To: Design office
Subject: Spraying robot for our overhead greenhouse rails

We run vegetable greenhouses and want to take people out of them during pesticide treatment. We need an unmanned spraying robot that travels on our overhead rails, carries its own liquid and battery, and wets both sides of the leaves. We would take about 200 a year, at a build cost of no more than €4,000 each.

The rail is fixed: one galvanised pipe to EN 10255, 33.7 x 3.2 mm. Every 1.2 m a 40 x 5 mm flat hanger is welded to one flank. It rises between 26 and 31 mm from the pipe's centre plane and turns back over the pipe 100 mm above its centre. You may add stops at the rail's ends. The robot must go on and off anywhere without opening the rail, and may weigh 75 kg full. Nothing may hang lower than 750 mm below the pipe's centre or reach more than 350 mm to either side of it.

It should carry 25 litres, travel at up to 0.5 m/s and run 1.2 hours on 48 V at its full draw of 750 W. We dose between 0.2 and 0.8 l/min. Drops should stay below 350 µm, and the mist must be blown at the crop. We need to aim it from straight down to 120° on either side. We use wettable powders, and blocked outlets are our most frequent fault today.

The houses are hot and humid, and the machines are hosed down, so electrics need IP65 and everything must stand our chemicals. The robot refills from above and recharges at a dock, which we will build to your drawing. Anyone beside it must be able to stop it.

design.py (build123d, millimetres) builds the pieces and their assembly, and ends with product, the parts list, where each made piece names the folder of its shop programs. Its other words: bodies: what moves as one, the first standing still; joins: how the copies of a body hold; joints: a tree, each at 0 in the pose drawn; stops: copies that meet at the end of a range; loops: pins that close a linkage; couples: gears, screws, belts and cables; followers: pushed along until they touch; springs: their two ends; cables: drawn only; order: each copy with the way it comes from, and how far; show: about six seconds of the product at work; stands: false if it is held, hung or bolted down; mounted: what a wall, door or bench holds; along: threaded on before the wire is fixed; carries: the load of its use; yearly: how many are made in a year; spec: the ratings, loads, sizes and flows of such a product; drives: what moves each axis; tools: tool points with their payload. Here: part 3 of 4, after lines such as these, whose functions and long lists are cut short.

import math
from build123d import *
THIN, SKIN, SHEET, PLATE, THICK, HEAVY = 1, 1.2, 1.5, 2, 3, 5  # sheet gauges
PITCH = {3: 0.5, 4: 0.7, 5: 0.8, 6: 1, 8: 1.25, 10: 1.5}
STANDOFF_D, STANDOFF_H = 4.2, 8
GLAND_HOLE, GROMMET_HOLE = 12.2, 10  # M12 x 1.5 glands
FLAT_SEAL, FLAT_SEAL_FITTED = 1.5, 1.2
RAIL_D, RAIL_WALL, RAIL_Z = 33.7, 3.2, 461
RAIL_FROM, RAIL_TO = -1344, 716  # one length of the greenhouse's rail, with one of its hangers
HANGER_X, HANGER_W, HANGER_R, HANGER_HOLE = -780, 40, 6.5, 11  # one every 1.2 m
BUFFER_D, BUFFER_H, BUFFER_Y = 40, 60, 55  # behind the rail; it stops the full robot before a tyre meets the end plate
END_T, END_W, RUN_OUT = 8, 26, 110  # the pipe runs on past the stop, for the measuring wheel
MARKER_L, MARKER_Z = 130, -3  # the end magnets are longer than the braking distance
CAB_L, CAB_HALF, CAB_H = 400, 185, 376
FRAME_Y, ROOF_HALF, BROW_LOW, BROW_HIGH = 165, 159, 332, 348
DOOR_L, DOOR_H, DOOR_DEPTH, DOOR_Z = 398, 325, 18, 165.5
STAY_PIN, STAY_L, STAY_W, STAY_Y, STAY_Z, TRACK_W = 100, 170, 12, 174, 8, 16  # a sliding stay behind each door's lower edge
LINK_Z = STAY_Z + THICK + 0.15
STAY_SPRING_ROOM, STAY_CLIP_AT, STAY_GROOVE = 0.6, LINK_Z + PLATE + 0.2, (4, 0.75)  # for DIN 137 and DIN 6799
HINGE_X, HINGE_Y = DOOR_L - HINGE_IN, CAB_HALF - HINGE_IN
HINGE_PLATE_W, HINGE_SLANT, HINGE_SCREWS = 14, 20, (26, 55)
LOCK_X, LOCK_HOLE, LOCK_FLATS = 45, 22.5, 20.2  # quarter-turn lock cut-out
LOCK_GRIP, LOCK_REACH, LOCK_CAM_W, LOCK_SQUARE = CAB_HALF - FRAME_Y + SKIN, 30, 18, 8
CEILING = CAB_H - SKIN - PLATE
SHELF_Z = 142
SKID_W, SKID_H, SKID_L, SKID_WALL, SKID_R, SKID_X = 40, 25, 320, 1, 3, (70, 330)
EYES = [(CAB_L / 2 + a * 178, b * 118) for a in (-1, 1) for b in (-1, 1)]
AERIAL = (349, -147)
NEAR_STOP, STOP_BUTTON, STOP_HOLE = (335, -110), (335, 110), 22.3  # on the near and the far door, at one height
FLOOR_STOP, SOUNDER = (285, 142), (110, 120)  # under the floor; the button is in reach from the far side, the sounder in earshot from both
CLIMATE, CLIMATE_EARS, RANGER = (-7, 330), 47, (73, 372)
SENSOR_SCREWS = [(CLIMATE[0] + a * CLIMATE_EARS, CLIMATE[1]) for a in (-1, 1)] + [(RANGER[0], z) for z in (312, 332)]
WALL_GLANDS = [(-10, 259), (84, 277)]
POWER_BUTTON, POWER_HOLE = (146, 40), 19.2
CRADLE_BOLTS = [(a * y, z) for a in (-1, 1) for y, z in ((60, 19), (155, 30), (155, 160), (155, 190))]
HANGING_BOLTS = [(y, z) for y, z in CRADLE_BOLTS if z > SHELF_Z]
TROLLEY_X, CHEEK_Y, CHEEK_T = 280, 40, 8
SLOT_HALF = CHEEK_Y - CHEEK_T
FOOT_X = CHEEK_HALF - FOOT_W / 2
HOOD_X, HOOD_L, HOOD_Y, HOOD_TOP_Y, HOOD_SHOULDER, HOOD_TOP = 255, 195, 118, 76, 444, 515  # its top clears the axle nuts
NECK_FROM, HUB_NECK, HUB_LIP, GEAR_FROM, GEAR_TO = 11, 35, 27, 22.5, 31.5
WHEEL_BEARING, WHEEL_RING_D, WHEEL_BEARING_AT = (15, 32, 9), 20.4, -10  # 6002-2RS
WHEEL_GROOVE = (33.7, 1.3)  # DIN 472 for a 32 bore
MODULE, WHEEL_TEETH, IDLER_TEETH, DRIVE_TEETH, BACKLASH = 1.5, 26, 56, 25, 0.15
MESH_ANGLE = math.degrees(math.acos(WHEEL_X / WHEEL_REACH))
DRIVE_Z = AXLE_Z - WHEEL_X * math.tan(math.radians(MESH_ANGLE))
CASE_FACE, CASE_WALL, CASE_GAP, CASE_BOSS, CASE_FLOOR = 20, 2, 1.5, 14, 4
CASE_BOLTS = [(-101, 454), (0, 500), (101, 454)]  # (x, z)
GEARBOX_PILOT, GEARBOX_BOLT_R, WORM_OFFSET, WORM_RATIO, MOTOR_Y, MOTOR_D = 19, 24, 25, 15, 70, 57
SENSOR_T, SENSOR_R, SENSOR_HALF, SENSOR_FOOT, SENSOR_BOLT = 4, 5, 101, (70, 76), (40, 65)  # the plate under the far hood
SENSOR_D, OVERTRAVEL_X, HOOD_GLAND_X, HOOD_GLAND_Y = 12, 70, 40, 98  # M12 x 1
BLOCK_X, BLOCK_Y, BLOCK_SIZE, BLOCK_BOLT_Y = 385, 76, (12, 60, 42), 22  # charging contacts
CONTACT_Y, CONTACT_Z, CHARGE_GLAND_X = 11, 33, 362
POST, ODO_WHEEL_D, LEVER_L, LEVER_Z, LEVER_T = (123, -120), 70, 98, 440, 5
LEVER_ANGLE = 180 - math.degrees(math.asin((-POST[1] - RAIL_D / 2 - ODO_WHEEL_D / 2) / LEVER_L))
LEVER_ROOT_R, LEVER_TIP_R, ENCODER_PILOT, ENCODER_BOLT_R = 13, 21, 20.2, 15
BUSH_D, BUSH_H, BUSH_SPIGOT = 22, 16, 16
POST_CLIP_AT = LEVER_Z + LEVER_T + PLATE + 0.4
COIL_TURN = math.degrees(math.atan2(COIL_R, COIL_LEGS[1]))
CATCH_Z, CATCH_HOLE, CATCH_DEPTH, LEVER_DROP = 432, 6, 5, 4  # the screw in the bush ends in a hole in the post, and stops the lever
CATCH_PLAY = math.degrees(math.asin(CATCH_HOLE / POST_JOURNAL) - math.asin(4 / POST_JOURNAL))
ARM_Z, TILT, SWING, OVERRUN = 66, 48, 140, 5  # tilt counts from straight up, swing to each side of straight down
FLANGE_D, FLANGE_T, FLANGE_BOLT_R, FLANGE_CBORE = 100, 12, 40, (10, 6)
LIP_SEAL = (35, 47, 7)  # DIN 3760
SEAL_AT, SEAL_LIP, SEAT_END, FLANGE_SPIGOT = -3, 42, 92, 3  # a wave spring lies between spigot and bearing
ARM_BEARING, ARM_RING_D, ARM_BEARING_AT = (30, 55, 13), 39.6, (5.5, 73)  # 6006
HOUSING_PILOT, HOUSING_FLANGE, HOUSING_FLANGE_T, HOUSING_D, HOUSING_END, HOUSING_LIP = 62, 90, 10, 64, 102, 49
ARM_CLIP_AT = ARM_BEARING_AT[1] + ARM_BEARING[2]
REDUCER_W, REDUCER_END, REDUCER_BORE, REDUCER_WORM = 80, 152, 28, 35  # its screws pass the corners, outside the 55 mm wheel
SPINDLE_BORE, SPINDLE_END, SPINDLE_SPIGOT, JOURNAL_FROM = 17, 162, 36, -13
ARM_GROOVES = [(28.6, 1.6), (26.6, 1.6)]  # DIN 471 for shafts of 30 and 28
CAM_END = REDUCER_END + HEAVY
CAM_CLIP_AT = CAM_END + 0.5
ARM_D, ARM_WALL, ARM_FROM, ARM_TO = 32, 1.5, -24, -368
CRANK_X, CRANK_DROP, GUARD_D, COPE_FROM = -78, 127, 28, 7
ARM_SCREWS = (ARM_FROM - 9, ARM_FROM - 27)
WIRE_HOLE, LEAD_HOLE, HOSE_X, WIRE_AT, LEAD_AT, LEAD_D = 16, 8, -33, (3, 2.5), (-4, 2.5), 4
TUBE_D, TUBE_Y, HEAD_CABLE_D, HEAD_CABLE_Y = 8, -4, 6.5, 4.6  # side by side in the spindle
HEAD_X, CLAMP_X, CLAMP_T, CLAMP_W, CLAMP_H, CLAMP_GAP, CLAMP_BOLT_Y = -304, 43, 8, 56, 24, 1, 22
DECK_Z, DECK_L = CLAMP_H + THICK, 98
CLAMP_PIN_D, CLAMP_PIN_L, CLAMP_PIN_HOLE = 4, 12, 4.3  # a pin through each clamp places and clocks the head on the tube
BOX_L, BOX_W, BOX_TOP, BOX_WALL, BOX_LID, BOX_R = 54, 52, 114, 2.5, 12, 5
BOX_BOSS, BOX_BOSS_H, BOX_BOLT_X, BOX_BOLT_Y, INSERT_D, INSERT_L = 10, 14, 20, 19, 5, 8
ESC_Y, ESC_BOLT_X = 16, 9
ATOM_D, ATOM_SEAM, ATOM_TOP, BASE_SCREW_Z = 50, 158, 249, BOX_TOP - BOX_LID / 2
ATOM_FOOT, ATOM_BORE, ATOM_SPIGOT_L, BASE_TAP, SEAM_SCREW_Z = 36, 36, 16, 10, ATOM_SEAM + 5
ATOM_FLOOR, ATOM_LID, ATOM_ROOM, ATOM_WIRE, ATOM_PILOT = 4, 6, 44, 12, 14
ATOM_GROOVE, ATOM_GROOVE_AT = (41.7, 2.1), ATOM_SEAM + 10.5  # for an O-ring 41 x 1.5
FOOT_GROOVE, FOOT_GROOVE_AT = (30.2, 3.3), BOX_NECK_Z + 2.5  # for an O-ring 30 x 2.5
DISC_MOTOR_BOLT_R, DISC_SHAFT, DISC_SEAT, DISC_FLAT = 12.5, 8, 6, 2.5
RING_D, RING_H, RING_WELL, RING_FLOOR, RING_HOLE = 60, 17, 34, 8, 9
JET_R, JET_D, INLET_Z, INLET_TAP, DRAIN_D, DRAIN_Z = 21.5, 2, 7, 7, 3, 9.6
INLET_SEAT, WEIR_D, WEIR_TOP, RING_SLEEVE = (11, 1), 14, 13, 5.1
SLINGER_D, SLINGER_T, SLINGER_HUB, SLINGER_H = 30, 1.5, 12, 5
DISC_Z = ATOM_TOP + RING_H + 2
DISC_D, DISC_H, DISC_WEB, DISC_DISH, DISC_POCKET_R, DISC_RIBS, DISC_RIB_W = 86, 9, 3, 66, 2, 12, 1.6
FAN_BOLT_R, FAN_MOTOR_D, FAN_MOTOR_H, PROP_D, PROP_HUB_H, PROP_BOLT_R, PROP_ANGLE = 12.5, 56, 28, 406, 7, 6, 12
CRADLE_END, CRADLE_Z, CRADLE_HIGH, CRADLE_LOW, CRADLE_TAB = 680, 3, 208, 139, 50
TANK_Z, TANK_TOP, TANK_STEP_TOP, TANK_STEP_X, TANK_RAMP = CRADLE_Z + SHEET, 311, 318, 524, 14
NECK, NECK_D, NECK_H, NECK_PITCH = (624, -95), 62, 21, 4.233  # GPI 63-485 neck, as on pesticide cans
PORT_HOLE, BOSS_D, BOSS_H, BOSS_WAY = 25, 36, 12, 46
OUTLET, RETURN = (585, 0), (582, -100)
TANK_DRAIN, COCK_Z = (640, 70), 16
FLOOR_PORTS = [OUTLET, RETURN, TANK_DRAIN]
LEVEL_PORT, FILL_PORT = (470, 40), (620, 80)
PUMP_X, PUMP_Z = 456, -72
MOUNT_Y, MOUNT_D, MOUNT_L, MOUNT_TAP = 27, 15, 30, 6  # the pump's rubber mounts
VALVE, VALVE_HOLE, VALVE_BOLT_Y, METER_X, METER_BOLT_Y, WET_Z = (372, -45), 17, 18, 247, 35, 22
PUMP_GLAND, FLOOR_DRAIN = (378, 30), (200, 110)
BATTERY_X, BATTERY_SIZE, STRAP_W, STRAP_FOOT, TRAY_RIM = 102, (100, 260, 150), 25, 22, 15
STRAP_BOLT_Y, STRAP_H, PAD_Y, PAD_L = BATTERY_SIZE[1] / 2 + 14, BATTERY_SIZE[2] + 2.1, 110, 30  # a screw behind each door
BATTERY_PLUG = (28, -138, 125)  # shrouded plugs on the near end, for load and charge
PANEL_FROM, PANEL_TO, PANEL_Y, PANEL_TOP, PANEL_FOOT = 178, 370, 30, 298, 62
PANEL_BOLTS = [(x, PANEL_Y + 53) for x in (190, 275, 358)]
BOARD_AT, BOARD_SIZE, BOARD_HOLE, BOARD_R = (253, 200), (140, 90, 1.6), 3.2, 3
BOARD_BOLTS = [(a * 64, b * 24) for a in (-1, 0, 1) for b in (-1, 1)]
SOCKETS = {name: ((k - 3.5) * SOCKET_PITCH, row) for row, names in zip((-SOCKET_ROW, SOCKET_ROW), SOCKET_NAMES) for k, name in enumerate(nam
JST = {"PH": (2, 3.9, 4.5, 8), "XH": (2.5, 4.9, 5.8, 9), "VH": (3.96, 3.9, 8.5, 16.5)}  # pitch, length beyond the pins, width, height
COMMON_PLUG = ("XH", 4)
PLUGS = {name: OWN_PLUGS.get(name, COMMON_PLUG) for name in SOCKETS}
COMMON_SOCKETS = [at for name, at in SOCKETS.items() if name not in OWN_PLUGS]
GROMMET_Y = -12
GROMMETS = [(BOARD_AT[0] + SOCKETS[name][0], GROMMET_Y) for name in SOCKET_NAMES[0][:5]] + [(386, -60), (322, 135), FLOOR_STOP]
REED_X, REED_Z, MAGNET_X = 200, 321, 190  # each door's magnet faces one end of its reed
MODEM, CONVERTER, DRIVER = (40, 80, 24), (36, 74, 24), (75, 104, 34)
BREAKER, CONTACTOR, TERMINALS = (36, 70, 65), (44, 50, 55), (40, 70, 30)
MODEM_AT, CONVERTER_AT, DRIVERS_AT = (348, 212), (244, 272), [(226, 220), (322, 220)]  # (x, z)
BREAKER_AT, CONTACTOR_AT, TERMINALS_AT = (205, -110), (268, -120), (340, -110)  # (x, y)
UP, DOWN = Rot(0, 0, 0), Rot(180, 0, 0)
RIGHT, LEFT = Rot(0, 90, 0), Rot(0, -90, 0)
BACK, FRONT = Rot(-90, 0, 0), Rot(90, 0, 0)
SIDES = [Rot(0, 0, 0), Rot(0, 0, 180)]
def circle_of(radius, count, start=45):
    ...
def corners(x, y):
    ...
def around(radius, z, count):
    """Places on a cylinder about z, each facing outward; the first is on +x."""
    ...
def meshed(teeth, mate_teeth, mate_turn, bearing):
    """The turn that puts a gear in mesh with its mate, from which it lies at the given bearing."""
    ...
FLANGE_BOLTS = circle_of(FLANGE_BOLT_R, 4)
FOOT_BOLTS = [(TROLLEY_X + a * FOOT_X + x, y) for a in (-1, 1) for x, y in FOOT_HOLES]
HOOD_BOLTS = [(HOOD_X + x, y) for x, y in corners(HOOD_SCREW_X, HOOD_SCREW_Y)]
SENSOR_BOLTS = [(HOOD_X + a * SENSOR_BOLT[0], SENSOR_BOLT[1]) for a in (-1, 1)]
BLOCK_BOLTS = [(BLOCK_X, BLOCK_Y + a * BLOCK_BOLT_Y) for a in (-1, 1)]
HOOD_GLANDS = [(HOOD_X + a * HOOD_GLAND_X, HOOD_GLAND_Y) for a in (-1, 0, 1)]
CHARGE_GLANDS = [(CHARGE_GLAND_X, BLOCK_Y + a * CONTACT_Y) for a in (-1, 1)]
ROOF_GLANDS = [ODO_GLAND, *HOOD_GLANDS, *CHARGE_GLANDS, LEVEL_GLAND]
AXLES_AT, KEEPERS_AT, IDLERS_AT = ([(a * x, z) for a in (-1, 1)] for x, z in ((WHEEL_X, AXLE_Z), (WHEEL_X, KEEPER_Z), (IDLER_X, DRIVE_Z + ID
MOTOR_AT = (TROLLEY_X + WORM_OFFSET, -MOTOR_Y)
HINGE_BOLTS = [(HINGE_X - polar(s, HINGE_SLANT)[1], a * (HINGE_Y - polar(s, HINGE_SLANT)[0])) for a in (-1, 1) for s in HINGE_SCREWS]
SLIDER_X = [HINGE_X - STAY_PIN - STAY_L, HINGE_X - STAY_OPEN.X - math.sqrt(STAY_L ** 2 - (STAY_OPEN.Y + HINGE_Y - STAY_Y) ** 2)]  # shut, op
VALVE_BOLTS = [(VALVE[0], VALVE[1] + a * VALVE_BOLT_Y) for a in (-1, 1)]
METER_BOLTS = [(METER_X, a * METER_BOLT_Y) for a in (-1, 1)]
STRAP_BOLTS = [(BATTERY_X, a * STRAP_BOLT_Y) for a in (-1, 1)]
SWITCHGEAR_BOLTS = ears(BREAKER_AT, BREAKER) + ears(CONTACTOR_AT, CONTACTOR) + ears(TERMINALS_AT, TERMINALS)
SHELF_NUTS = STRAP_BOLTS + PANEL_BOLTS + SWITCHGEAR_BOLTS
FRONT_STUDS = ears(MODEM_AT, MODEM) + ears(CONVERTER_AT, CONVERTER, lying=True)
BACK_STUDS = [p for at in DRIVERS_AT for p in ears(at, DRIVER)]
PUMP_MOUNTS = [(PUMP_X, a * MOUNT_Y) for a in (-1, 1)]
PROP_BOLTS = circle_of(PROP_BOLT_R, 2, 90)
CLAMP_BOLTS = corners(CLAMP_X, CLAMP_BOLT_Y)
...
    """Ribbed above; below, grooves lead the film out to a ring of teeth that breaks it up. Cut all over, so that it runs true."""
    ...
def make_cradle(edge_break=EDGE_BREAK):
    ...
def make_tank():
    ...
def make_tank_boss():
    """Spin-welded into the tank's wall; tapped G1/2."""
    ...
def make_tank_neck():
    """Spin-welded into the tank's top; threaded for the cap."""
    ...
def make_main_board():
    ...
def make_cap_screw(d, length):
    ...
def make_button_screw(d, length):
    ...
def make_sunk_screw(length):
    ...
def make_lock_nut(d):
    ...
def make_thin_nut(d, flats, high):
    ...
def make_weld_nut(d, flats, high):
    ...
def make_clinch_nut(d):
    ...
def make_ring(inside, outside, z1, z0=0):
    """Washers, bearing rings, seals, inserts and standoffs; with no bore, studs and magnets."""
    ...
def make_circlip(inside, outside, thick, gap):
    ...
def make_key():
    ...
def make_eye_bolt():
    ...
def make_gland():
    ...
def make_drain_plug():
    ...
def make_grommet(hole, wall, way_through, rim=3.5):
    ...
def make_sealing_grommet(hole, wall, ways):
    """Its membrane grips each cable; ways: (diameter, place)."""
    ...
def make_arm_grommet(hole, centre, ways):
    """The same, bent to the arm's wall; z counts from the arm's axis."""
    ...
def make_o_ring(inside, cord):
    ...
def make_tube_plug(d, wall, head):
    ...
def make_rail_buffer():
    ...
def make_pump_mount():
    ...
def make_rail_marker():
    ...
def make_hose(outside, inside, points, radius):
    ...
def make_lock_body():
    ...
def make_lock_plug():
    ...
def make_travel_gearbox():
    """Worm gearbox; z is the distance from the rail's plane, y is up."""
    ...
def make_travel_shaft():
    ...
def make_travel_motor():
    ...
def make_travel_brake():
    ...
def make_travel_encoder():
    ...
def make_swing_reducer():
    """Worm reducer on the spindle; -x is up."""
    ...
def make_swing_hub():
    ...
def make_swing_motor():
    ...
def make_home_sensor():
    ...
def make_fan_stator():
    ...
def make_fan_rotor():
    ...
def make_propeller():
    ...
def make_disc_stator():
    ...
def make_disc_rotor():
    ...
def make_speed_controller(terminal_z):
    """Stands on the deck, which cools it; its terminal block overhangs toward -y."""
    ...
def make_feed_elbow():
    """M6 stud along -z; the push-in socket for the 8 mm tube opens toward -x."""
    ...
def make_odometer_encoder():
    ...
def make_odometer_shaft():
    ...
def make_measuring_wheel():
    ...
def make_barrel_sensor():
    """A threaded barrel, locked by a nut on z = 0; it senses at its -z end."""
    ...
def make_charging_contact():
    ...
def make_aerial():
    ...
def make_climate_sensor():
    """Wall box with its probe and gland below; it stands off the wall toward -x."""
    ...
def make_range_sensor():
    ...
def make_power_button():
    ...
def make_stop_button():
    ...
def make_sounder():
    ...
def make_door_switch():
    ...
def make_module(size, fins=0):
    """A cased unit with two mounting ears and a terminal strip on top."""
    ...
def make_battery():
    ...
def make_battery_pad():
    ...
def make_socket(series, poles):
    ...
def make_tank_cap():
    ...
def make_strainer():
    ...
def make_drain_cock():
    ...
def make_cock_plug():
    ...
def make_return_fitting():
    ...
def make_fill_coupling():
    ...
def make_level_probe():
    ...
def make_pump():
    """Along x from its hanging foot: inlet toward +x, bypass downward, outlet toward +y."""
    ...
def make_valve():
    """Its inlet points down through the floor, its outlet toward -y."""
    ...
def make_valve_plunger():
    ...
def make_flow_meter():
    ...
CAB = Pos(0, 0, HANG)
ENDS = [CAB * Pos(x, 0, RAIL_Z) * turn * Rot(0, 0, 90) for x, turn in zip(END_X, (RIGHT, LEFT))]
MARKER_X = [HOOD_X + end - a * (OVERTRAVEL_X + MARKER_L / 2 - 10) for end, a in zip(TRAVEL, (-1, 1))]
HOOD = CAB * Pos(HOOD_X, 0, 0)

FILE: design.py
TROLLEY = CAB * Pos(TROLLEY_X, 0, 0)
DRIVE = TROLLEY * Pos(0, 0, DRIVE_Z) * FRONT
TRAVEL_MOTOR = DRIVE * Pos(WORM_OFFSET, -45, MOTOR_Y) * FRONT
WHEELS, KEEPERS, IDLERS = ([TROLLEY * Pos(x, 0, z) * FRONT for x, z in at] for at in (AXLES_AT, KEEPERS_AT, IDLERS_AT))
AXLES = WHEELS + IDLERS + KEEPERS
MESH_LINES = (180 - MESH_ANGLE, MESH_ANGLE)
IDLER_TURNS = [meshed(IDLER_TEETH, DRIVE_TEETH, 0, line) for line in MESH_LINES]
WHEEL_TURNS = [meshed(WHEEL_TEETH, IDLER_TEETH, turn, line) for turn, line in zip(IDLER_TURNS, MESH_LINES)]
WHEEL_BEARINGS = [wheel * Pos(0, 0, WHEEL_BEARING_AT + k * WHEEL_BEARING[2]) for wheel in WHEELS for k in (0, 1)]
RAIL_SENSORS = [HOOD * Pos(a * OVERTRAVEL_X, CHEEK_Y, RAIL_Z + MARKER_Z) * BACK for a in (-1, 0, 1)]
LEVER = CAB * Pos(*POST, 0) * Rot(0, 0, LEVER_ANGLE)
COIL = LEVER * Rot(0, 0, COIL_TURN)
CATCH_SCREW = LEVER * Pos(-BUSH_D / 2, 0, CATCH_Z) * LEFT
LEVER_RANGE = [-LEVER_DROP, 2 * CATCH_PLAY - LEVER_DROP]
ENCODER = LEVER * Pos(LEVER_L, 0, LEVER_Z)
ODO_WHEEL = LEVER * Pos(LEVER_L, 0, RAIL_Z)
JOINT = CAB * Pos(0, 0, ARM_Z) * RIGHT
STEPPER = Pos(-REDUCER_WORM, REDUCER_W / 2 + 12, (HOUSING_END + REDUCER_END) / 2) * BACK
ARM = CAB * Pos(0, 0, ARM_Z) * Rot(TILT, 0, 0)
SPINDLE = ARM * RIGHT
HEAD = ARM * Pos(HEAD_X, 0, 0)
FAN = HEAD * Pos(0, 0, -DECK_Z) * DOWN
PROP = FAN * Rot(0, 0, -PROP_ANGLE)
ELBOW = HEAD * Pos(-RING_D / 2, 0, ATOM_TOP + INLET_Z) * LEFT
BASE_SCREWS = [HEAD * side * Pos(0, 0, across / 2) for side, across in zip(around(0, BASE_SCREW_Z, 4), (BOX_L, BOX_W) * 2)]
SEAM_SCREWS = [HEAD * side for side in around(ATOM_D / 2, SEAM_SCREW_Z, 2)]
WIRE_WAYS, LEAD_UNDER = [(HEAD_CABLE_D, WIRE_AT), (LEAD_D, LEAD_AT)], (LEAD_AT[0], -LEAD_AT[1])
MIDDLE = CAB * Pos(CAB_L / 2, 0, 0)
DOORS = [CAB * Pos(0, -CAB_HALF, DOOR_Z) * BACK, CAB * Pos(0, CAB_HALF, DOOR_Z) * FRONT]
LOCKS = [door * Pos(LOCK_X, 0, 0) for door in DOORS]
HINGES = [CAB * Pos(HINGE_X, a * HINGE_Y, 0) * Rot(0, 0, -a * (90 + HINGE_SLANT)) for a in (-1, 1)]
STAYS = [CAB * Pos(SLIDER_X[0], a * STAY_Y, 0) for a in (-1, 1)]
PANEL = CAB * Pos(0, PANEL_Y, 0) * FRONT
BOARD = PANEL * Pos(*BOARD_AT, STANDOFF_H - PLATE)
STUDS = [PANEL * Pos(x, z, -PLATE) for x, z in FRONT_STUDS] + [PANEL * Pos(x, z, 0) * DOWN for x, z in BACK_STUDS]
PORTS = [CAB * Pos(*at, TANK_Z) * DOWN for at in FLOOR_PORTS] + [CAB * Pos(*LEVEL_PORT, TANK_STEP_TOP), CAB * Pos(*FILL_PORT, TANK_TOP)]
SEATED = BOSS_H + FLAT_SEAL_FITTED
STRAINER, RETURN_FITTING, COCK = (port * Pos(0, 0, SEATED) for port in PORTS[:3])
COCK_PLUG = COCK * Pos(0, 0, COCK_Z) * RIGHT
GLANDS = ([(CAB * Pos(x, y, CAB_H), SKIN + PLATE) for x, y in ROOF_GLANDS] + [(CAB * Pos(0, y, z) * LEFT, SKIN) for y, z in WALL_GLANDS]
          + [(CAB * Pos(*PUMP_GLAND, 0) * DOWN, SKIN)])  # place, wall
PUMP_PORT = PUMP_X + 22

SUCTION = [(*OUTLET, TANK_Z - SEATED - 14), (*OUTLET, PUMP_Z - 12), (515, 0, PUMP_Z), (PUMP_X + 32, 0, PUMP_Z)]
BYPASS = [(PUMP_PORT, 0, PUMP_Z - 22), (PUMP_PORT, 0, -163), (*RETURN, -163), (*RETURN, TANK_Z - SEATED - 8)]
DELIVERY = [(PUMP_PORT, 22, PUMP_Z), (PUMP_PORT, 70, PUMP_Z), (350, 62, -122), (305, 0, -126), (*VALVE, -34), (*VALVE, SKIN - 4)]
METERING = [(VALVE[0], VALVE[1] - 26, WET_Z), (VALVE[0], -135, WET_Z), (METER_X, -135, WET_Z), (METER_X, -33, WET_Z)]
CHARGE_PLUG, LOAD_PLUG = ((BATTERY_X + a * BATTERY_PLUG[0], BATTERY_PLUG[1]) for a in (-1, 1))
PLUG_TOP = SHELF_Z + SKIN + BATTERY_PLUG[2]


def each(frame, points, z, turn=UP):
    return [frame * Pos(x, y, z) * turn for x, y in points]


def behind(place, wall):
    """Where the nut sits on something that is pushed through a wall."""
    return place * Pos(0, 0, -wall) * DOWN


def placed(piece, places):
    return [place * piece for place in places]


if __name__ == "__main__":
    assembly = Compound(children=[
        CAB * Pos(0, 0, RAIL_Z) * make_rail(),  # Rail-1
        CAB * Pos(HANGER_X, 0, RAIL_Z) * make_rail_hanger(),  # Rail hanger-1
        *placed(make_end_plate(), [end * Pos(0, 0, -END_T) for end in ENDS]),  # End plate
        *placed(make_rail_buffer(), [end * Pos(BUFFER_Y, 0, 0) for end in ENDS]),  # Rail buffer
        *placed(make_lock_nut(8), [behind(end * Pos(BUFFER_Y, 0, 0), END_T) for end in ENDS]),  # Buffer nut
        *placed(make_rail_marker(), each(CAB, [(x, 0) for x in MARKER_X], RAIL_Z)),  # Rail marker
        *placed(make_tube_plug(RAIL_D, RAIL_WALL, 5), [CAB * Pos(x, 0, RAIL_Z) * turn for x, turn in ((RAIL_FROM, LEFT), (RAIL_TO, RIGHT))]),  # Rail plug

        CAB * make_cabinet_body(),  # Cabinet body-1
        CAB * Pos(CAB_L - SKIN, 0, 0) * make_tank_wall(),  # Tank wall-1
        *placed(make_cradle_doubler(), [CAB * Pos(CAB_L - SKIN - THICK / 2, 0, 0) * side for side in SIDES]),  # Cradle doubler
        CAB * make_roof(),  # Roof-1
        CAB * make_load_frame(),  # Load frame-1
        CAB * Pos(0, 0, SHELF_Z - SHEET) * make_partition(),  # Partition-1
        JOINT * Pos(0, 0, SKIN) * make_wall_doubler(),  # Wall doubler-1
        *placed(make_door_frame(), [MIDDLE * side for side in SIDES]),  # Door frame
        *placed(make_collar_half(), [MIDDLE * side * Pos(0, 0, DOOR_Z) * Rot(0, turn, 0) for side in SIDES for turn in (0, 180)]),  # Collar half
        *placed(make_skid(), each(CAB, [(x, 0) for x in SKID_X], -SKID_H / 2)),  # Skid
        *placed(make_skid_cap(), [CAB * Pos(x, 0, -SKID_H / 2) * end * Pos(0, 0, SKID_L / 2) for x in SKID_X for end in (FRONT, BACK)]),  # Skid cap
        *placed(make_hinge_pin(), [hinge * Pos(0, 0, BROW_LOW) * DOWN for hinge in HINGES] + HINGES),  # Hinge pin
        *placed(make_hinge_plate(), [hinge * Pos(0, 0, -HEAVY) for hinge in HINGES]),  # Hinge plate
        *placed(make_button_screw(4, 10), each(CAB, HINGE_BOLTS, -HEAVY, DOWN)),  # Hinge screw
        *placed(make_clinch_nut(4), each(CAB, HINGE_BOLTS, SKIN) + [CAB * Pos(SKIN, y, z) * RIGHT for y, z in SENSOR_SCREWS]),  # Body nut
        *placed(make_clinch_nut(6), [CAB * Pos(CAB_L - SKIN - THICK * ((y, z) in HANGING_BOLTS), y, z) * LEFT for y, z in CRADLE_BOLTS]),  # Cradle nut
        *placed(make_clinch_nut(4), each(CAB, SHELF_NUTS, SHELF_Z - SHEET, DOWN)),  # Partition nut
        *placed(make_clinch_nut(4), each(CAB, HOOD_BOLTS, CEILING, DOWN)),  # Hood nut
        *placed(make_clinch_nut(6), each(CAB, SENSOR_BOLTS, CEILING, DOWN)),  # Plate nut
        TROLLEY * Pos(-FOOT_X, 0, CEILING) * DOWN * make_cross_beam(),  # Cross beam-1
        TROLLEY * Pos(FOOT_X, 0, CEILING) * DOWN * make_backing_plate(),  # Backing plate-1
        *placed(make_weld_nut(8, 14, 6.5), each(CAB, FOOT_BOLTS[:2], CEILING - SHEET, DOWN) + each(CAB, FOOT_BOLTS[2:], CEILING - THICK, DOWN)),  # Trolley nut
        DOORS[0] * make_near_door(),  # Near door-1
        DOORS[1] * make_far_door(),  # Far door-1
        *placed(make_stay_track(), [CAB * Pos((sum(SLIDER_X) - PLATE) / 2, 0, STAY_Z) * side * Pos(0, -FRAME_Y, 0) for side in SIDES]),  # Stay track
        *placed(make_stay_link(), [stay * Pos(0, 0, LINK_Z) for stay in STAYS]),  # Stay link
        *placed(make_stay_slider(), STAYS),  # Stay slider
        *placed(make_stay_pin(), [stay * Pos(STAY_L, 0, 0) for stay in STAYS]),  # Stay pin
        *placed(make_ring(6.4, 12, 0.5), [stay * Pos(0, 0, STAY_Z - STAY_SPRING_ROOM) for stay in STAYS]),  # Stay washer
        *placed(make_circlip(STAY_GROOVE[0], 9, 0.7, 3.3), [stay * Pos(STAY_L, 0, STAY_CLIP_AT) for stay in STAYS]),  # Stay clip
        *placed(make_door_gasket(), [door * Pos(CAB_L / 2, 0, SKIN) for door in DOORS]),  # Door gasket
        *placed(make_ring(0, 10, 10), [door * Pos(MAGNET_X, a * (REED_Z - DOOR_Z), SKIN) for door, a in zip(DOORS, (-1, 1))]),  # Door magnet
        *placed(make_door_switch(), [CAB * Pos(REED_X, a * (FRAME_Y - SKIN), REED_Z) * turn for a, turn in ((-1, BACK), (1, FRONT))]),  # Door switch
        *placed(make_lock_body(), LOCKS),  # Lock body
        *placed(make_lock_plug(), LOCKS),  # Lock plug
        *placed(make_thin_nut(22, 27, 4), [lock * Pos(0, 0, SKIN) * Rot(0, 0, 30) for lock in LOCKS]),  # Lock nut
        *placed(make_lock_cam(), [lock * Pos(0, 0, LOCK_GRIP + THICK) * DOWN for lock in LOCKS]),  # Lock cam
        *placed(make_ring(5.3, 15, 1.2), [lock * Pos(0, 0, LOCK_GRIP + THICK) for lock in LOCKS]),  # Lock washer
        *placed(make_button_screw(5, 10), [lock * Pos(0, 0, LOCK_GRIP + THICK + 1.2) for lock in LOCKS]),  # Lock screw
        *placed(make_eye_bolt(), each(CAB, EYES, CAB_H)),  # Eye bolt
        *placed(make_lock_nut(6), each(CAB, EYES, CEILING, DOWN)),  # Eye nut
        *placed(make_gland(), [place for place, _ in GLANDS]),  # Gland
        *placed(make_thin_nut(12, 15, 3), [behind(place, wall) for place, wall in GLANDS]),  # Gland nut
        *placed(make_grommet(GROMMET_HOLE, SHEET, 7.4), each(CAB, GROMMETS, SHELF_Z)),  # Grommet
        CAB * Pos(*FLOOR_DRAIN, 0) * DOWN * make_drain_plug(),  # Drain plug-1
        CAB * Pos(*FLOOR_DRAIN, SKIN) * make_thin_nut(12, 15, 3),  # Drain nut-1

        TROLLEY * make_trolley_plate(),  # Trolley plate-1
        *placed(make_cap_screw(8, 25), each(CAB, FOOT_BOLTS, CAB_H + CHEEK_T)),  # Trolley bolt
        *placed(make_wheel_axle(), WHEELS),  # Wheel axle
        *placed(make_wheel_spacer(), WHEELS),  # Wheel spacer
        *placed(make_ring(10.5, 20, PLATE), [axle * Pos(0, 0, CHEEK_Y) for axle in AXLES]),  # Axle washer
        *placed(make_lock_nut(10), [axle * Pos(0, 0, CHEEK_Y + PLATE) for axle in AXLES]),  # Axle nut
        *placed(make_ring(WHEEL_BEARING[0], WHEEL_RING_D, WHEEL_BEARING[2]), WHEEL_BEARINGS),  # Wheel bearing inner
        *placed(make_ring(WHEEL_RING_D, *WHEEL_BEARING[1:]), WHEEL_BEARINGS),  # Wheel bearing outer
        *placed(make_circlip(27.5, WHEEL_GROOVE[0], 1.2, 6), [wheel * Pos(0, 0, WHEEL_BEARING_AT - 1.2) for wheel in WHEELS]),  # Wheel circlip
        *placed(make_geared_hub(), [wheel * Rot(0, 0, turn) for wheel, turn in zip(WHEELS, WHEEL_TURNS)]),  # Geared hub
        *placed(make_idler_gear(), [idler * Rot(0, 0, turn) for idler, turn in zip(IDLERS, IDLER_TURNS)]),  # Idler gear
        *placed(make_idler_axle(), IDLERS),  # Idler axle
        *placed(make_tyre(), WHEELS),  # Tyre
        DRIVE * make_drive_gear(),  # Drive gear-1
        DRIVE * Pos(0, 0, GEAR_FROM) * DOWN * make_ring(5.3, 20, 1.5),  # Gear washer-1
        DRIVE * Pos(0, 0, GEAR_FROM - 1.5) * DOWN * make_button_screw(5, 12),  # Gear screw-1
        TROLLEY * FRONT * make_gear_case(),  # Gear case-1
        *placed(make_cap_screw(4, 10), each(TROLLEY * FRONT, CASE_BOLTS, SLOT_HALF - CASE_FLOOR, DOWN)),  # Case screw
        DRIVE * make_travel_gearbox(),  # Travel gearbox-1
        DRIVE * make_travel_shaft(),  # Travel shaft-1
        TRAVEL_MOTOR * make_travel_motor(),  # Travel motor-1
        TRAVEL_MOTOR * make_travel_brake(),  # Travel brake-1
        TRAVEL_MOTOR * make_travel_encoder(),  # Travel encoder-1
        *placed(make_sunk_screw(20), each(DRIVE, circle_of(GEARBOX_BOLT_R, 4), SLOT_HALF, DOWN)),  # Gearbox screw
        CAB * Pos(*MOTOR_AT, CAB_H) * make_motor_seal(),  # Motor seal-1
        *placed(make_keeper_roller(), KEEPERS),  # Keeper roller
        *placed(make_keeper_axle(), KEEPERS),  # Keeper axle
        HOOD * make_sensor_plate(),  # Sensor plate-1
        *placed(make_button_screw(6, 12), each(CAB, SENSOR_BOLTS, CAB_H + SENSOR_T)),  # Plate screw
        RAIL_SENSORS[1] * make_barrel_sensor(),  # Marker sensor-1
        RAIL_SENSORS[1] * make_thin_nut(SENSOR_D, 17, 4),  # Marker nut-1
        *placed(make_barrel_sensor(), RAIL_SENSORS[::2]),  # Overtravel switch
        *placed(make_thin_nut(SENSOR_D, 17, 4), RAIL_SENSORS[::2]),  # Overtravel nut
        *placed(make_hood_half(), [HOOD * side for side in SIDES]),  # Hood half
        *placed(make_button_screw(4, 8), each(CAB, HOOD_BOLTS, CAB_H + THIN)),  # Hood screw
        CAB * Pos(BLOCK_X, BLOCK_Y, CAB_H) * make_contact_block(),  # Contact block-1
        *placed(make_charging_contact(), [CAB * Pos(BLOCK_X + BLOCK_SIZE[0] / 2, y, CAB_H + CONTACT_Z) * RIGHT for _, y in CHARGE_GLANDS]),  # Charging contact
        *placed(make_cap_screw(5, 55), each(CAB, BLOCK_BOLTS, CAB_H + BLOCK_SIZE[2])),  # Block screw
        *placed(make_lock_nut(5), each(CAB, BLOCK_BOLTS, CEILING, DOWN)),  # Block nut

        COIL * make_odometer_post(),  # Odometer post-1
        LEVER * Pos(0, 0, CEILING) * DOWN * make_cap_screw(8, 16),  # Post screw-1
        COIL * make_lever_spring(),  # Lever spring-1
        LEVER * make_lever_bush(),  # Lever bush-1
        CATCH_SCREW * make_cap_screw(4, 8),  # Catch screw-1
        LEVER * Pos(0, 0, LEVER_Z) * make_odometer_lever(),  # Odometer lever-1
        LEVER * Pos(0, 0, POST_CLIP_AT - PLATE) * make_ring(10.5, 20, PLATE),  # Lever washer-1
        LEVER * Pos(0, 0, POST_CLIP_AT) * make_circlip(8, 16, 1, 6.5),  # Lever clip-1
        ENCODER * make_odometer_encoder(),  # Odometer encoder-1
        ENCODER * make_odometer_shaft(),  # Odometer shaft-1
        *placed(make_button_screw(3, 10), each(ENCODER, circle_of(ENCODER_BOLT_R, 3, 60), LEVER_T)),  # Encoder screw
        ODO_WHEEL * make_measuring_wheel(),  # Measuring wheel-1
        ODO_WHEEL * Pos(8.5, 0, -10) * RIGHT * make_ring(0, 4, 0, -6),  # Wheel set screw-1

        JOINT * make_arm_flange(),  # Arm flange-1
        *placed(make_cap_screw(5, 20), each(JOINT, FLANGE_BOLTS, FLANGE_CBORE[1] - FLANGE_T, DOWN)),  # Flange screw
        JOINT * Pos(0, 0, SEAL_AT - LIP_SEAL[2]) * make_ring(*LIP_SEAL),  # Lip seal-1
        JOINT * make_bearing_housing(),  # Bearing housing-1
        JOINT * make_bearing_sleeve(),  # Bearing sleeve-1
        JOINT * make_ring(47, 54.5, ARM_BEARING_AT[0], FLANGE_SPIGOT),  # Bearing spring-1
        *placed(make_ring(ARM_BEARING[0], ARM_RING_D, ARM_BEARING[2]), [JOINT * Pos(0, 0, z) for z in ARM_BEARING_AT]),  # Arm bearing inner
        *placed(make_ring(ARM_RING_D, *ARM_BEARING[1:]), [JOINT * Pos(0, 0, z) for z in ARM_BEARING_AT]),  # Arm bearing outer
        SPINDLE * make_spindle(),  # Spindle-1
        SPINDLE * Pos(0, 0, ARM_CLIP_AT) * make_circlip(ARM_GROOVES[0][0], 36, 1.5, 4),  # Spindle circlip-1
        SPINDLE * make_key(),  # Spindle key-1
        JOINT * make_swing_reducer(),  # Swing reducer-1
        SPINDLE * make_swing_hub(),  # Swing hub-1
        JOINT * STEPPER * make_swing_motor(),  # Swing motor-1
        *placed(make_cap_screw(5, 65), each(JOINT, FLANGE_BOLTS, CAM_END)),  # Reducer screw
        SPINDLE * Pos(0, 0, REDUCER_END) * make_stop_cam(),  # Stop cam-1
        SPINDLE * Pos(0, 0, CAM_CLIP_AT) * make_circlip(ARM_GROOVES[1][0], 34, 1.5, 4),  # Cam circlip-1
        SPINDLE * Pos(0, 0, SPINDLE_END) * make_spindle_seal(),  # Spindle seal-1
        JOINT * Pos(0, 0, REDUCER_END) * make_stop_plate(),  # Stop plate-1
        JOINT * Pos(0, 0, CAM_END) * make_home_sensor(),  # Home sensor-1
        *placed(make_cap_screw(3, 12), each(JOINT, HOME_BOLTS, CAM_END + 7)),  # Home screw

        ARM * make_arm_tube(),  # Arm tube-1
        *placed(make_button_screw(5, 6), [ARM * Pos(x, ARM_D / 2, 0) * BACK for x in ARM_SCREWS]),  # Arm screw
        ARM * Pos(CRANK_X, 0, 0) * make_crank_stub(),  # Crank stub-1
        ARM * Pos(CRANK_X, 0, -CRANK_DROP) * make_guard_tube(),  # Guard tube-1
        ARM * Pos(ARM_TO, 0, 0) * LEFT * make_tube_plug(ARM_D, ARM_WALL, 5),  # Tube plug-1
        ARM * Pos(ARM_TO, 0, -CRANK_DROP) * LEFT * make_tube_plug(GUARD_D, ARM_WALL, 5),  # Guard plug-1
        HEAD * make_arm_grommet(WIRE_HOLE, (0, 0), WIRE_WAYS),  # Wire grommet-1
        HEAD * Pos(HOSE_X, 0, 0) * make_arm_grommet(GROMMET_HOLE, (0, 0), [(TUBE_D, (0, 0))]),  # Tube grommet-1
        HEAD * DOWN * make_arm_grommet(LEAD_HOLE, LEAD_UNDER, [(LEAD_D, LEAD_UNDER)]),  # Lead grommet-1
        *placed(make_clamp_half(), [HEAD * turn * Pos(a * CLAMP_X, 0, 0) for turn in (UP, DOWN) for a in (-1, 1)]),  # Clamp half
        *placed(make_circlip(2.4, CLAMP_PIN_D + 0.06, CLAMP_PIN_L, 0.8), [p for turn in (UP, DOWN) for p in each(HEAD * turn, CLAMP_PINS, ARM_D / 2 - ARM_WALL)]),  # Clamp pin
        HEAD * Pos(0, 0, CLAMP_H) * make_head_deck(),  # Head deck-1
        HEAD * Pos(0, 0, DECK_Z) * make_sealing_grommet(WIRE_HOLE, THICK, WIRE_WAYS),  # Deck grommet-1
        HEAD * Pos(HOSE_X, 0, DECK_Z) * make_grommet(GROMMET_HOLE, THICK, TUBE_D + 0.2, rim=2),  # Hose grommet-1
        HEAD * Pos(0, 0, -DECK_Z) * make_motor_plate(),  # Motor plate-1
        *placed(make_cap_screw(4, 60), each(HEAD, CLAMP_BOLTS, -DECK_Z, DOWN)),  # Clamp screw
        *placed(make_lock_nut(4), each(HEAD, CLAMP_BOLTS, DECK_Z)),  # Clamp nut
        HEAD * make_head_box(),  # Head box-1
        HEAD * Pos(0, 0, DECK_Z) * make_box_gasket(),  # Box gasket-1
        *placed(make_ring(4, INSERT_D, 0, -INSERT_L), each(HEAD, corners(BOX_BOLT_X, BOX_BOLT_Y), DECK_Z, DOWN)),  # Box insert
        *placed(make_button_screw(4, 10), each(HEAD, corners(BOX_BOLT_X, BOX_BOLT_Y), CLAMP_H, DOWN)),  # Box screw
        HEAD * Pos(0, ESC_Y, DECK_Z) * make_speed_controller(30),  # Fan controller-1
        HEAD * SIDES[1] * Pos(0, ESC_Y, DECK_Z) * make_speed_controller(50),  # Disc controller-1
        *placed(make_button_screw(3, 8), each(HEAD, corners(ESC_BOLT_X, ESC_Y), CLAMP_H, DOWN)),  # Controller screw
        HEAD * make_atomizer_base(),  # Atomizer base-1
        HEAD * Pos(0, 0, FOOT_GROOVE_AT + FOOT_GROOVE[1] / 2) * make_o_ring(30, 2.5),  # Foot seal-1
        *placed(make_button_screw(4, 16), BASE_SCREWS),  # Base screw
        HEAD * Pos(0, 0, ATOM_GROOVE_AT + ATOM_GROOVE[1] / 2) * make_o_ring(41, 1.5),  # Base seal-1
        HEAD * make_atomizer_body(),  # Atomizer body-1
        *placed(make_button_screw(3, 8), SEAM_SCREWS),  # Seam screw
        HEAD * Pos(0, 0, ATOM_TOP) * make_ring(DISC_SHAFT, ATOM_PILOT, 0, -4),  # Shaft seal-1
        HEAD * Pos(0, 0, ATOM_TOP - ATOM_LID) * make_disc_stator(),  # Disc stator-1
        HEAD * make_disc_rotor(),  # Disc rotor-1
        HEAD * Pos(0, 0, ATOM_TOP) * make_feed_ring(),  # Feed ring-1
        *placed(make_ring(3.2, RING_SLEEVE - 0.1, RING_FLOOR), each(HEAD, circle_of(DISC_MOTOR_BOLT_R, 4), ATOM_TOP)),  # Ring sleeve
        *placed(make_ring(3.6, 7.5, 1), each(HEAD, circle_of(DISC_MOTOR_BOLT_R, 4), ATOM_TOP + RING_FLOOR)),  # Ring washer
        *placed(make_cap_screw(3, 20), each(HEAD, circle_of(DISC_MOTOR_BOLT_R, 4), ATOM_TOP + RING_FLOOR + 1)),  # Ring screw
        ELBOW * make_feed_elbow(),  # Feed elbow-1
        HEAD * Pos(0, 0, DISC_Z - SLINGER_H) * make_slinger(),  # Slinger-1
        HEAD * Pos(0, 0, DISC_Z) * make_atomizer_disc(),  # Atomizer disc-1
        HEAD * Pos(0, 0, DISC_Z + DISC_H) * make_ring(5.3, 15, 1.2),  # Disc washer-1
        HEAD * Pos(0, 0, DISC_Z + DISC_H + 1.2) * make_lock_nut(5),  # Disc nut-1
        FAN * make_fan_stator(),  # Fan stator-1
        PROP * make_fan_rotor(),  # Fan rotor-1
        *placed(make_button_screw(3, 8), each(HEAD, circle_of(FAN_BOLT_R, 4), -CLAMP_H)),  # Fan screw
        PROP * Pos(0, 0, FAN_MOTOR_H) * make_propeller(),  # Propeller-1
        *placed(make_cap_screw(3, 12), each(PROP, PROP_BOLTS, FAN_MOTOR_H + PROP_HUB_H)),  # Propeller screw

        CAB * make_cradle(),  # Cradle-1
        *placed(make_button_screw(6, 10), [CAB * Pos(CAB_L + SHEET, y, z) * RIGHT for y, z in CRADLE_BOLTS]),  # Cradle screw
        CAB * make_tank(),  # Tank-1
        CAB * Pos(*NECK, TANK_TOP) * make_tank_neck(),  # Tank neck-1
        CAB * Pos(*NECK, TANK_TOP) * make_tank_cap(),  # Tank cap-1
        *placed(make_tank_boss(), PORTS),  # Tank boss
        *placed(make_ring(21, 27, FLAT_SEAL), [port * Pos(0, 0, BOSS_H) for port in PORTS[:3]]),  # Port seal
        STRAINER * make_strainer(),  # Strainer-1
        RETURN_FITTING * make_return_fitting(),  # Return fitting-1
        COCK * make_drain_cock(),  # Drain cock-1
        COCK_PLUG * make_cock_plug(),  # Cock plug-1
        PORTS[3] * Pos(0, 0, BOSS_H) * make_level_probe(),  # Level probe-1
        PORTS[4] * Pos(0, 0, BOSS_H) * make_fill_coupling(),  # Fill coupling-1
        *placed(make_ring(0, 4, 6), each(CAB, PUMP_MOUNTS, TANK_Z, DOWN)),  # Pump stud
        *placed(make_pump_mount(), each(CAB, PUMP_MOUNTS, CRADLE_Z, DOWN)),  # Pump mount
        CAB * Pos(PUMP_X, 0, PUMP_Z) * make_pump(),  # Pump-1
        *placed(make_cap_screw(4, 8), each(CAB, PUMP_MOUNTS, CRADLE_Z - MOUNT_L - THICK, DOWN)),  # Pump screw
        CAB * Pos(*VALVE, SKIN) * make_valve(),  # Valve-1
        CAB * Pos(*VALVE, SKIN) * make_valve_plunger(),  # Valve plunger-1
        CAB * Pos(METER_X, 0, SKIN) * make_flow_meter(),  # Flow meter-1
        *placed(make_button_screw(4, 10), each(CAB, VALVE_BOLTS + METER_BOLTS, 0, DOWN)),  # Floor screw
        CAB * make_hose(12, 8, SUCTION, 36),  # Suction hose-1
        CAB * make_hose(10, 7, BYPASS, 55),  # Bypass hose-1
        CAB * make_hose(8, 5, DELIVERY, 28),  # Delivery hose-1
        CAB * make_hose(8, 5, METERING, 48),  # Meter hose-1

        CAB * Pos(BATTERY_X, 0, SHELF_Z) * make_battery_tray(),  # Battery tray-1
        CAB * Pos(BATTERY_X, 0, SHELF_Z + SKIN) * make_battery(),  # Battery-1
        CAB * Pos(BATTERY_X, 0, SHELF_Z + SKIN) * make_battery_strap(),  # Battery strap-1
        *placed(make_battery_pad(), each(CAB, [(BATTERY_X, a * PAD_Y) for a in (-1, 1)], SHELF_Z + SKIN + STRAP_H, DOWN)),  # Battery pad
        *placed(make_cap_screw(4, 8), each(CAB, STRAP_BOLTS, SHELF_Z + SKIN + PLATE)),  # Strap screw
        CAB * make_board_plate(),  # Board plate-1

        *placed(make_cap_screw(4, 8), each(CAB, PANEL_BOLTS + SWITCHGEAR_BOLTS, SHELF_Z + PLATE)),  # Partition screw
        *placed(make_ring(3, STANDOFF_D, STANDOFF_H), each(BOARD, BOARD_BOLTS, -STANDOFF_H)),  # Standoff
        BOARD * make_main_board(),  # Main board-1
        *placed(make_cap_screw(3, 6), each(BOARD, BOARD_BOLTS, BOARD_SIZE[2])),  # Board screw
        *placed(make_socket(*COMMON_PLUG), each(BOARD, COMMON_SOCKETS, BOARD_SIZE[2])),  # Board socket
        BOARD * Pos(*SOCKETS["supply"], BOARD_SIZE[2]) * make_socket(*PLUGS["supply"]),  # Supply socket-1
        BOARD * Pos(*SOCKETS["doors"], BOARD_SIZE[2]) * make_socket(*PLUGS["doors"]),  # Doors socket-1
        BOARD * Pos(*SOCKETS["stop"], BOARD_SIZE[2]) * make_socket(*PLUGS["stop"]),  # Stop socket-1
        BOARD * Pos(*SOCKETS["valve"], BOARD_SIZE[2]) * make_socket(*PLUGS["valve"]),  # Valve socket-1
        BOARD * Pos(*SOCKETS["pump"], BOARD_SIZE[2]) * make_socket(*PLUGS["pump"]),  # Pump socket-1
        BOARD * Pos(*SOCKETS["coil"], BOARD_SIZE[2]) * make_socket(*PLUGS["coil"]),  # Coil socket-1
        BOARD * Pos(*SOCKETS["button"], BOARD_SIZE[2]) * make_socket(*PLUGS["button"]),  # Button socket-1
        *placed(make_ring(0, 4, 10), STUDS),  # Module stud
        *placed(make_lock_nut(4), [stud * Pos(0, 0, 2 * PLATE) for stud in STUDS]),  # Module nut
        PANEL * Pos(*MODEM_AT, 0) * make_module(MODEM),  # Modem-1
        PANEL * Pos(*CONVERTER_AT, 0) * Rot(0, 0, 90) * make_module(CONVERTER, fins=3),  # Converter-1
        PANEL * Pos(*DRIVERS_AT[0], -PLATE) * DOWN * make_module(DRIVER, fins=5),  # Travel driver-1
        PANEL * Pos(*DRIVERS_AT[1], -PLATE) * DOWN * make_module(DRIVER, fins=5),  # Swing driver-1
        CAB * Pos(*BREAKER_AT, SHELF_Z) * make_module(BREAKER),  # Breaker-1
        CAB * Pos(*CONTACTOR_AT, SHELF_Z) * make_module(CONTACTOR),  # Contactor-1
        CAB * Pos(*TERMINALS_AT, SHELF_Z) * make_module(TERMINALS),  # Terminal block-1
        CAB * Pos(0, *CLIMATE) * make_climate_sensor(),  # Climate sensor-1
        CAB * Pos(0, *RANGER) * make_range_sensor(),  # Range sensor-1
        *placed(make_button_screw(4, 8), [CAB * Pos(-THICK, y, z) * LEFT for y, z in SENSOR_SCREWS]),  # Sensor screw
        CAB * Pos(0, *POWER_BUTTON) * LEFT * make_power_button(),  # Power button-1
        CAB * Pos(SKIN, *POWER_BUTTON) * RIGHT * make_thin_nut(19, 22, 3),  # Power nut-1
        DOORS[1] * Pos(*STOP_BUTTON, 0) * DOWN * make_stop_button(),  # Stop button-2
        DOORS[1] * Pos(*STOP_BUTTON, SKIN) * make_thin_nut(22, 27, 4),  # Stop nut-2
        DOORS[0] * Pos(*NEAR_STOP, 0) * DOWN * make_stop_button(),  # Stop button-3
        DOORS[0] * Pos(*NEAR_STOP, SKIN) * make_thin_nut(22, 27, 4),  # Stop nut-3
        CAB * Pos(*FLOOR_STOP, 0) * DOWN * make_stop_button(),  # Stop button-1
        CAB * Pos(*FLOOR_STOP, SKIN) * make_thin_nut(22, 27, 4),  # Stop nut-1
        CAB * Pos(*SOUNDER, 0) * DOWN * make_sounder(),  # Sounder-1
        CAB * Pos(*SOUNDER, SKIN) * make_thin_nut(22, 27, 4),  # Sounder nut-1
        CAB * Pos(*AERIAL, CAB_H) * make_aerial(),  # Aerial-1
        CAB * Pos(*AERIAL, CAB_H - SKIN) * DOWN * make_lock_nut(6),  # Aerial nut-1
    ])


# ---------------------------------------------------------------- product
def spot(frame, x=0, y=0, z=0):
    return [round(v, 3) for v in (frame * Pos(x, y, z)).position]


def way(frame, x=0, y=0, z=1):
    return [round(v, 6) for v in (frame * Pos(x, y, z)).position - frame.position]


def copies(name, *numbers):
    """copies("Pin", 3) is Pin-1 to Pin-3; copies("Pin", 2, 4) is Pin-2 to Pin-4."""
    first, last = (1, *numbers)[-2:]
    return [f"{name}-{k}" for k in range(first, last + 1)]


def made(material, finish, *names):
    return {name: {"folder": name.lower().replace(" ", "_"), "material": material, "finish": finish} for name in names}


def standard(name, finish="stainless steel"):
    return {"bought": name, "finish": finish}


def unit(name, finish, material, grams, threads=()):
    return {"bought": name, "finish": finish, "material": material, "grams": grams, "threads": list(threads)}


def thread(male, d, z0, z1, at=((0, 0),), pitch=None, frame=UP):
    return [{"male": male, "d": d, "pitch": pitch or PITCH[d], "from": spot(frame, x, y, z0), "to": spot(frame, x, y, z1)} for x, y in at]


def put(names, direction, travel):
    return {"put": [names] if isinstance(names, str) else names, "from": list(direction), "travel": travel}


def lead(names, *moves):
    return {"put": [names] if isinstance(names, str) else names, "path": [list(move) for move in moves]}


def from_within(name, place, move):
    """Comes in through the near door's opening, and then goes the given move backward to its place."""
    start = Vector(spot(place)) + move
    return lead(name, move, X * (min(max(start.X, 50), CAB_L - 50) - start.X + 1), -Y * (start.Y + 250))


def group(name, first, *steps):
    return {"group": name, "steps": [{"put": [first] if isinstance(first, str) else first}, *steps]}


def under_roof(piece, points):
    return [from_within(f"{piece}-{k}", place, -90 * Z) for k, place in enumerate(each(CAB, points, CEILING), 1)]


def hinge(name, on, moves, frame, **more):
    return {"name": name, "type": "hinge", "on": on, "moves": moves, "at": spot(frame), "axis": way(frame), **more}


def cable(d, points, finish="black rubber", then=None):
    """A cable along corner points in the cabinet, bent at 3.5 diameters; then = (body, frame, points) carries it on over a joint."""
    stops = [("cabinet", Vector(spot(CAB, *p))) for p in points]
    if then:
        stops += [(then[0], Vector(spot(then[1], *p))) for p in then[2]]
    runs = [b[1] - a[1] for a, b in zip(stops, stops[1:])]
    through = [(*stops[0], runs[0])]
    for k, ((body, corner), before, after) in enumerate(zip(stops[1:], runs, runs[1:])):
        room = min(before.length / (2 if k else 1), after.length / (2 if k < len(runs) - 2 else 1)) - 0.25
        back = min(3.5 * d * math.tan(math.radians(before.get_angle(after)) / 2), room)
        if back > 0.25:
            through.append((body, corner - before.normalized() * back, before))
        through.append((body, corner + after.normalized() * back, after))
    through.append((*stops[-1], runs[-1]))
    return {"d": d, "finish": finish, "through": [[body, list(p), list(run.normalized())] for body, p, run in through]}


def from_socket(name, *points, out=GROMMET_Y):
    x, z = BOARD_AT[0] + SOCKETS[name][0], BOARD_AT[1] + SOCKETS[name][1]
    mouth = PANEL_Y + PLATE - STANDOFF_H - BOARD_SIZE[2] - JST[PLUGS[name][0]][-1]
    return [(x, mouth, z), (x, out, z), *[p if isinstance(p, tuple) else (x, out, p) for p in points]]


def to_rail_sensor(k, z):
    """Up from z through hood gland k, to the back of its sensor."""
    x, level = HOOD_X + (k - 1) * OVERTRAVEL_X, RAIL_Z + MARKER_Z
    return [(*HOOD_GLANDS[k], z), (*HOOD_GLANDS[k], 402), (x, HOOD_GLAND_Y, level), (x, CHEEK_Y + 35, level)]


X, Y, Z = Vector(1, 0, 0), Vector(0, 1, 0), Vector(0, 0, 1)
HEAD_UP = Vector(way(HEAD))
OUTWARD = [-Y, Y]
STAINLESS, TURNING_STEEL, ALUMINIUM = "stainless steel 304", "stainless steel 303", "aluminium 6061-T6"
BRUSHED, BLACK, WHITE, BLUE = "stainless steel", "black plastic", "#f0f0ea plastic", "#14559c anodised"
TRAVEL_UNIT = "worm gearbox 15:1 with brushless motor 48 V 100 W, spring-applied brake and encoder"
SWING_UNIT = "hollow-bore rotary worm reducer 40:1, centre distance 35, with closed-loop NEMA 23 stepper motor 48 V 60 W"
FAN_UNIT = "brushless outrunner motor 5010, 48 V 400 W"
DISC_UNIT = "brushless inrunner motor 3660 for atomizers, 48 V 150 W, with a long 8 mm shaft"
ODO_UNIT = "rotary encoder 38 mm, 600 pulses, 24 V 1 W"
VALVE_UNIT = "solenoid shut-off valve 24 V 5 W, spring-closed, push-in 8"
LOCK_UNIT = "quarter-turn cam lock with triangular key"
COCK_UNIT = "quarter-turn drain cock G1/2 with a 12 mm hose tail"
WHEEL_BEARING_UNIT = "sealed stainless ball bearing 6002-2RS, 15 x 32 x 9"

PIECES = {
    **made("mild steel S235", "zinc steel", "Rail", "End plate", "Rail hanger"),
    **made(STAINLESS, BRUSHED, "Cabinet body", "Tank wall", "Roof", "Load frame", "Partition", "Wall doubler", "Door frame", "Collar half",
           "Skid", "Skid cap", "Hinge pin", "Hinge plate", "Near door", "Far door", "Lock cam", "Hood half", "Spindle", "Stop cam",
           "Arm tube", "Crank stub", "Guard tube", "Cradle", "Battery tray", "Battery strap",
           "Stay track", "Stay link", "Stay slider", "Stay pin", "Backing plate", "Cross beam", "Cradle doubler"),
    **made("stainless steel 17-4PH", BRUSHED, "Wheel axle"),  # aged to 725 MPa yield
    **made(TURNING_STEEL, BRUSHED, "Wheel spacer", "Keeper axle", "Idler axle", "Geared hub", "Drive gear", "Odometer post", "Slinger"),
    **made("aluminium 5052-H32", "#1c1c1e anodised", "Trolley plate"),
    **made("stainless spring steel 301", "blackened steel", "Lever spring"),
    **made("phosphor bronze", "nickel", "Lever bush"),
    **made(ALUMINIUM, "aluminium", "Odometer lever", "Arm flange", "Bearing housing", "Bearing sleeve", "Stop plate"),
    **made(ALUMINIUM, "#1c1c1e anodised", "Clamp half", "Head deck", "Motor plate"),
    **made(ALUMINIUM, BLUE, "Atomizer base", "Atomizer body"),
    **made("aluminium 5052-H32", "aluminium", "Board plate", "Sensor plate"),
    **made("acetal (POM)", WHITE, "Keeper roller", "Idler gear"),
    **made("acetal (POM)", BLACK, "Contact block", "Feed ring", "Atomizer disc"),
    **made("PA12", BLACK, "Head box", "Gear case"),
    **made("HDPE", WHITE, "Tank", "Tank boss", "Tank neck"),
    **made("TPU", "black rubber", "Tyre"),  # polyether grade, 95 Shore A
    **made("rubber EPDM", "black rubber", "Motor seal", "Spindle seal", "Box gasket"),
    **made("foam", "black rubber", "Door gasket"),
    **made("FR4", "green plastic", "Main board"),

    **dict.fromkeys(["Hinge screw", "Box screw", "Floor screw"], standard("ISO7380 M4x10")),
    **dict.fromkeys(["Fan screw", "Controller screw"], standard("ISO7380 M3x8")),
    **dict.fromkeys(["Hood screw", "Sensor screw"], standard("ISO7380 M4x8")),
    **dict.fromkeys(["Strap screw", "Partition screw", "Pump screw", "Catch screw"], standard("ISO4762 M4x8")),
    **dict.fromkeys(["Body nut", "Partition nut", "Hood nut"], standard("CLINCH M4")),
    **dict.fromkeys(["Clamp nut", "Module nut"], standard("ISO10511 M4")),
    **dict.fromkeys(["Block nut", "Disc nut"], standard("ISO7040 M5")),
    **dict.fromkeys(["Eye nut", "Aerial nut"], standard("ISO7040 M6")),
    **dict.fromkeys(["Axle washer", "Lever washer"], standard("ISO7089 M10")),
    **dict.fromkeys(["Cradle nut", "Plate nut"], standard("CLINCH M6")),
    "Plate screw": standard("ISO7380 M6x12"), "Cradle screw": standard("ISO7380 M6x10"), "Lock screw": standard("ISO7380 M5x10"),
    "Trolley bolt": standard("ISO4762 M8x25"), "Buffer nut": standard("ISO7040 M8"), "Axle nut": standard("ISO7040 M10"),
    "Gear screw": standard("ISO7380 M5x12"), "Gearbox screw": standard("ISO10642 M5x20"), "Case screw": standard("ISO4762 M4x10"),
    "Block screw": standard("ISO4762 M5x55"), "Post screw": standard("ISO4762 M8x16"), "Lever clip": standard("DIN6799 8"),
    "Encoder screw": standard("ISO7380 M3x10"), "Wheel set screw": standard("ISO4026 M4x6"), "Flange screw": standard("ISO4762 M5x20"),
    "Reducer screw": standard("ISO4762 M5x65"), "Arm screw": standard("ISO7380 M5x6"), "Home screw": standard("ISO4762 M3x12"),
    "Clamp screw": standard("ISO4762 M4x60"), "Box insert": standard("INSERT M4x8", "brass"),
    "Base screw": standard("ISO7380 M4x16 with sealing thread lock"), "Seam screw": standard("ISO7380 M3x8 with sealing thread lock"),
    "Ring screw": standard("ISO4762 M3x20"), "Propeller screw": standard("ISO4762 M3x12"),
    "Stay washer": standard("DIN137 M6"), "Stay clip": standard("DIN6799 4"), "Standoff": standard("STANDOFF M3x8"), "Board screw": standard("ISO4762 M3x6"),
    "Base seal": {**standard("ORING 41x1.5", "black rubber"), "material": "rubber FKM"},
    "Foot seal": {**standard("ORING 30x2.5", "black rubber"), "material": "rubber FKM"},
    "Door magnet": standard("MAGNET 10x10", "nickel"), "Pump stud": standard("STUD M4x6"), "Module stud": standard("STUD M4x10"),

    **dict.fromkeys(["Lock washer", "Disc washer"], unit("wide washer ISO 7093 M5", BRUSHED, STAINLESS, 1.5)),
    "Gear washer": unit("shaft end washer 5.3 x 20 x 1.5", BRUSHED, STAINLESS, 3.5),
    "Trolley nut": unit("hexagon weld nut DIN 929 M8", BRUSHED, STAINLESS, 6, thread(False, 8, 0, 6.5)),
    "Wheel bearing inner": unit(WHEEL_BEARING_UNIT, BRUSHED, "stainless steel 420", 10),
    "Wheel bearing outer": unit(WHEEL_BEARING_UNIT, BRUSHED, "stainless steel 420", 20),
    "Bearing spring": unit("wave washer for a 55 mm bearing seat, 4 high when free, 200 N at 2.5", BRUSHED, "stainless spring steel 301", 3),
    "Shaft seal": unit("shaft seal 8 x 14 x 4 with a PTFE lip, for dry running to 15 m/s", "black rubber", "rubber FKM", 1),
    "Ring sleeve": unit("spacer sleeve 3.2 x 5 x 8", BRUSHED, STAINLESS, 0.7),
    "Ring washer": unit("bonded sealing washer M3, 3.6 x 7.5 x 1, with an FKM lip", BRUSHED, STAINLESS, 0.2),
    "Port seal": unit("flat seal G1/2, 21 x 27 x 1.5", "black rubber", "rubber FKM", 0.6),
    "Arm bearing inner": unit("ball bearing 6006-2RS, 30 x 55 x 13", BRUSHED, "bearing steel 100Cr6", 40),
    "Arm bearing outer": unit("ball bearing 6006-2RS, 30 x 55 x 13", BRUSHED, "bearing steel 100Cr6", 76),
    "Wheel circlip": {**unit("circlip DIN 472 32 x 1.2", BRUSHED, "stainless spring steel 301", 2), "flexible": True},
    "Spindle circlip": {**unit("circlip DIN 471 30 x 1.5", BRUSHED, "stainless spring steel 301", 3), "flexible": True},
    "Cam circlip": {**unit("circlip DIN 471 28 x 1.5", BRUSHED, "stainless spring steel 301", 3), "flexible": True},
    "Spindle key": unit("parallel key DIN 6885 B 8 x 7 x 32", BRUSHED, STAINLESS, 14),
    "Lip seal": unit("shaft seal DIN 3760 35 x 47 x 7", "black rubber", "rubber FKM", 10),
    "Eye bolt": unit("lifting eye bolt M6", BRUSHED, STAINLESS, 36, thread(True, 6, 0, -13)),
    "Gland": unit("short cable gland M12 x 1.5, IP68", "nickel", "brass C360", 12, thread(True, 12, 0, -8, pitch=1.5)),
    "Gland nut": unit("gland lock nut M12 x 1.5", "nickel", "brass C360", 2, thread(False, 12, 0, 3, pitch=1.5)),
    "Grommet": unit("rubber grommet for a 10 mm hole", "black rubber", "rubber EPDM", 0.6),
    "Tube plug": unit("ribbed tube plug 32", BLACK, "TPE", 6),
    "Guard plug": unit("ribbed tube plug 28", BLACK, "TPE", 5),
    "Rail plug": unit("ribbed tube plug 33.7", "grey plastic", "TPE", 6),
    "Clamp pin": unit("slotted spring pin ISO 8752 4 x 12", BRUSHED, "stainless spring steel 301", 0.7),
    "Deck grommet": unit("two-way sealing grommet for a 16 mm hole in a 3 mm wall", "black rubber", "rubber EPDM", 1.5),
    "Wire grommet": unit("two-way sealing grommet for a 16 mm hole in a 1.5 mm wall", "black rubber", "rubber EPDM", 0.9),
    "Tube grommet": unit("sealing grommet for 8 mm tube in a 10 mm hole", "black rubber", "rubber EPDM", 0.3),
    "Lead grommet": unit("sealing grommet for 4 mm cable in an 8 mm hole", "black rubber", "rubber EPDM", 0.3),
    "Rail buffer": unit("cellular polyurethane buffer 40 x 60, 350 kg/m3, on a steel plate with M8 x 20 stud", "black rubber", "foam", 55, thread(True, 8, 0, -20)),
    "Rail marker": unit("self-adhesive bonded neodymium magnet strip 130 x 12 x 1.5", "black rubber", "rubber NBR", 12),
    "Pump mount": unit("rubber bobbin mount 15 x 30, M4 female at both ends", "black rubber", "rubber CR", 10,
                       thread(False, 4, 0, MOUNT_TAP) + thread(False, 4, MOUNT_L, MOUNT_L - MOUNT_TAP)),
    "Battery pad": unit("self-adhesive foam pad 25 x 30 x 3", "black foam", "foam", 0.4),
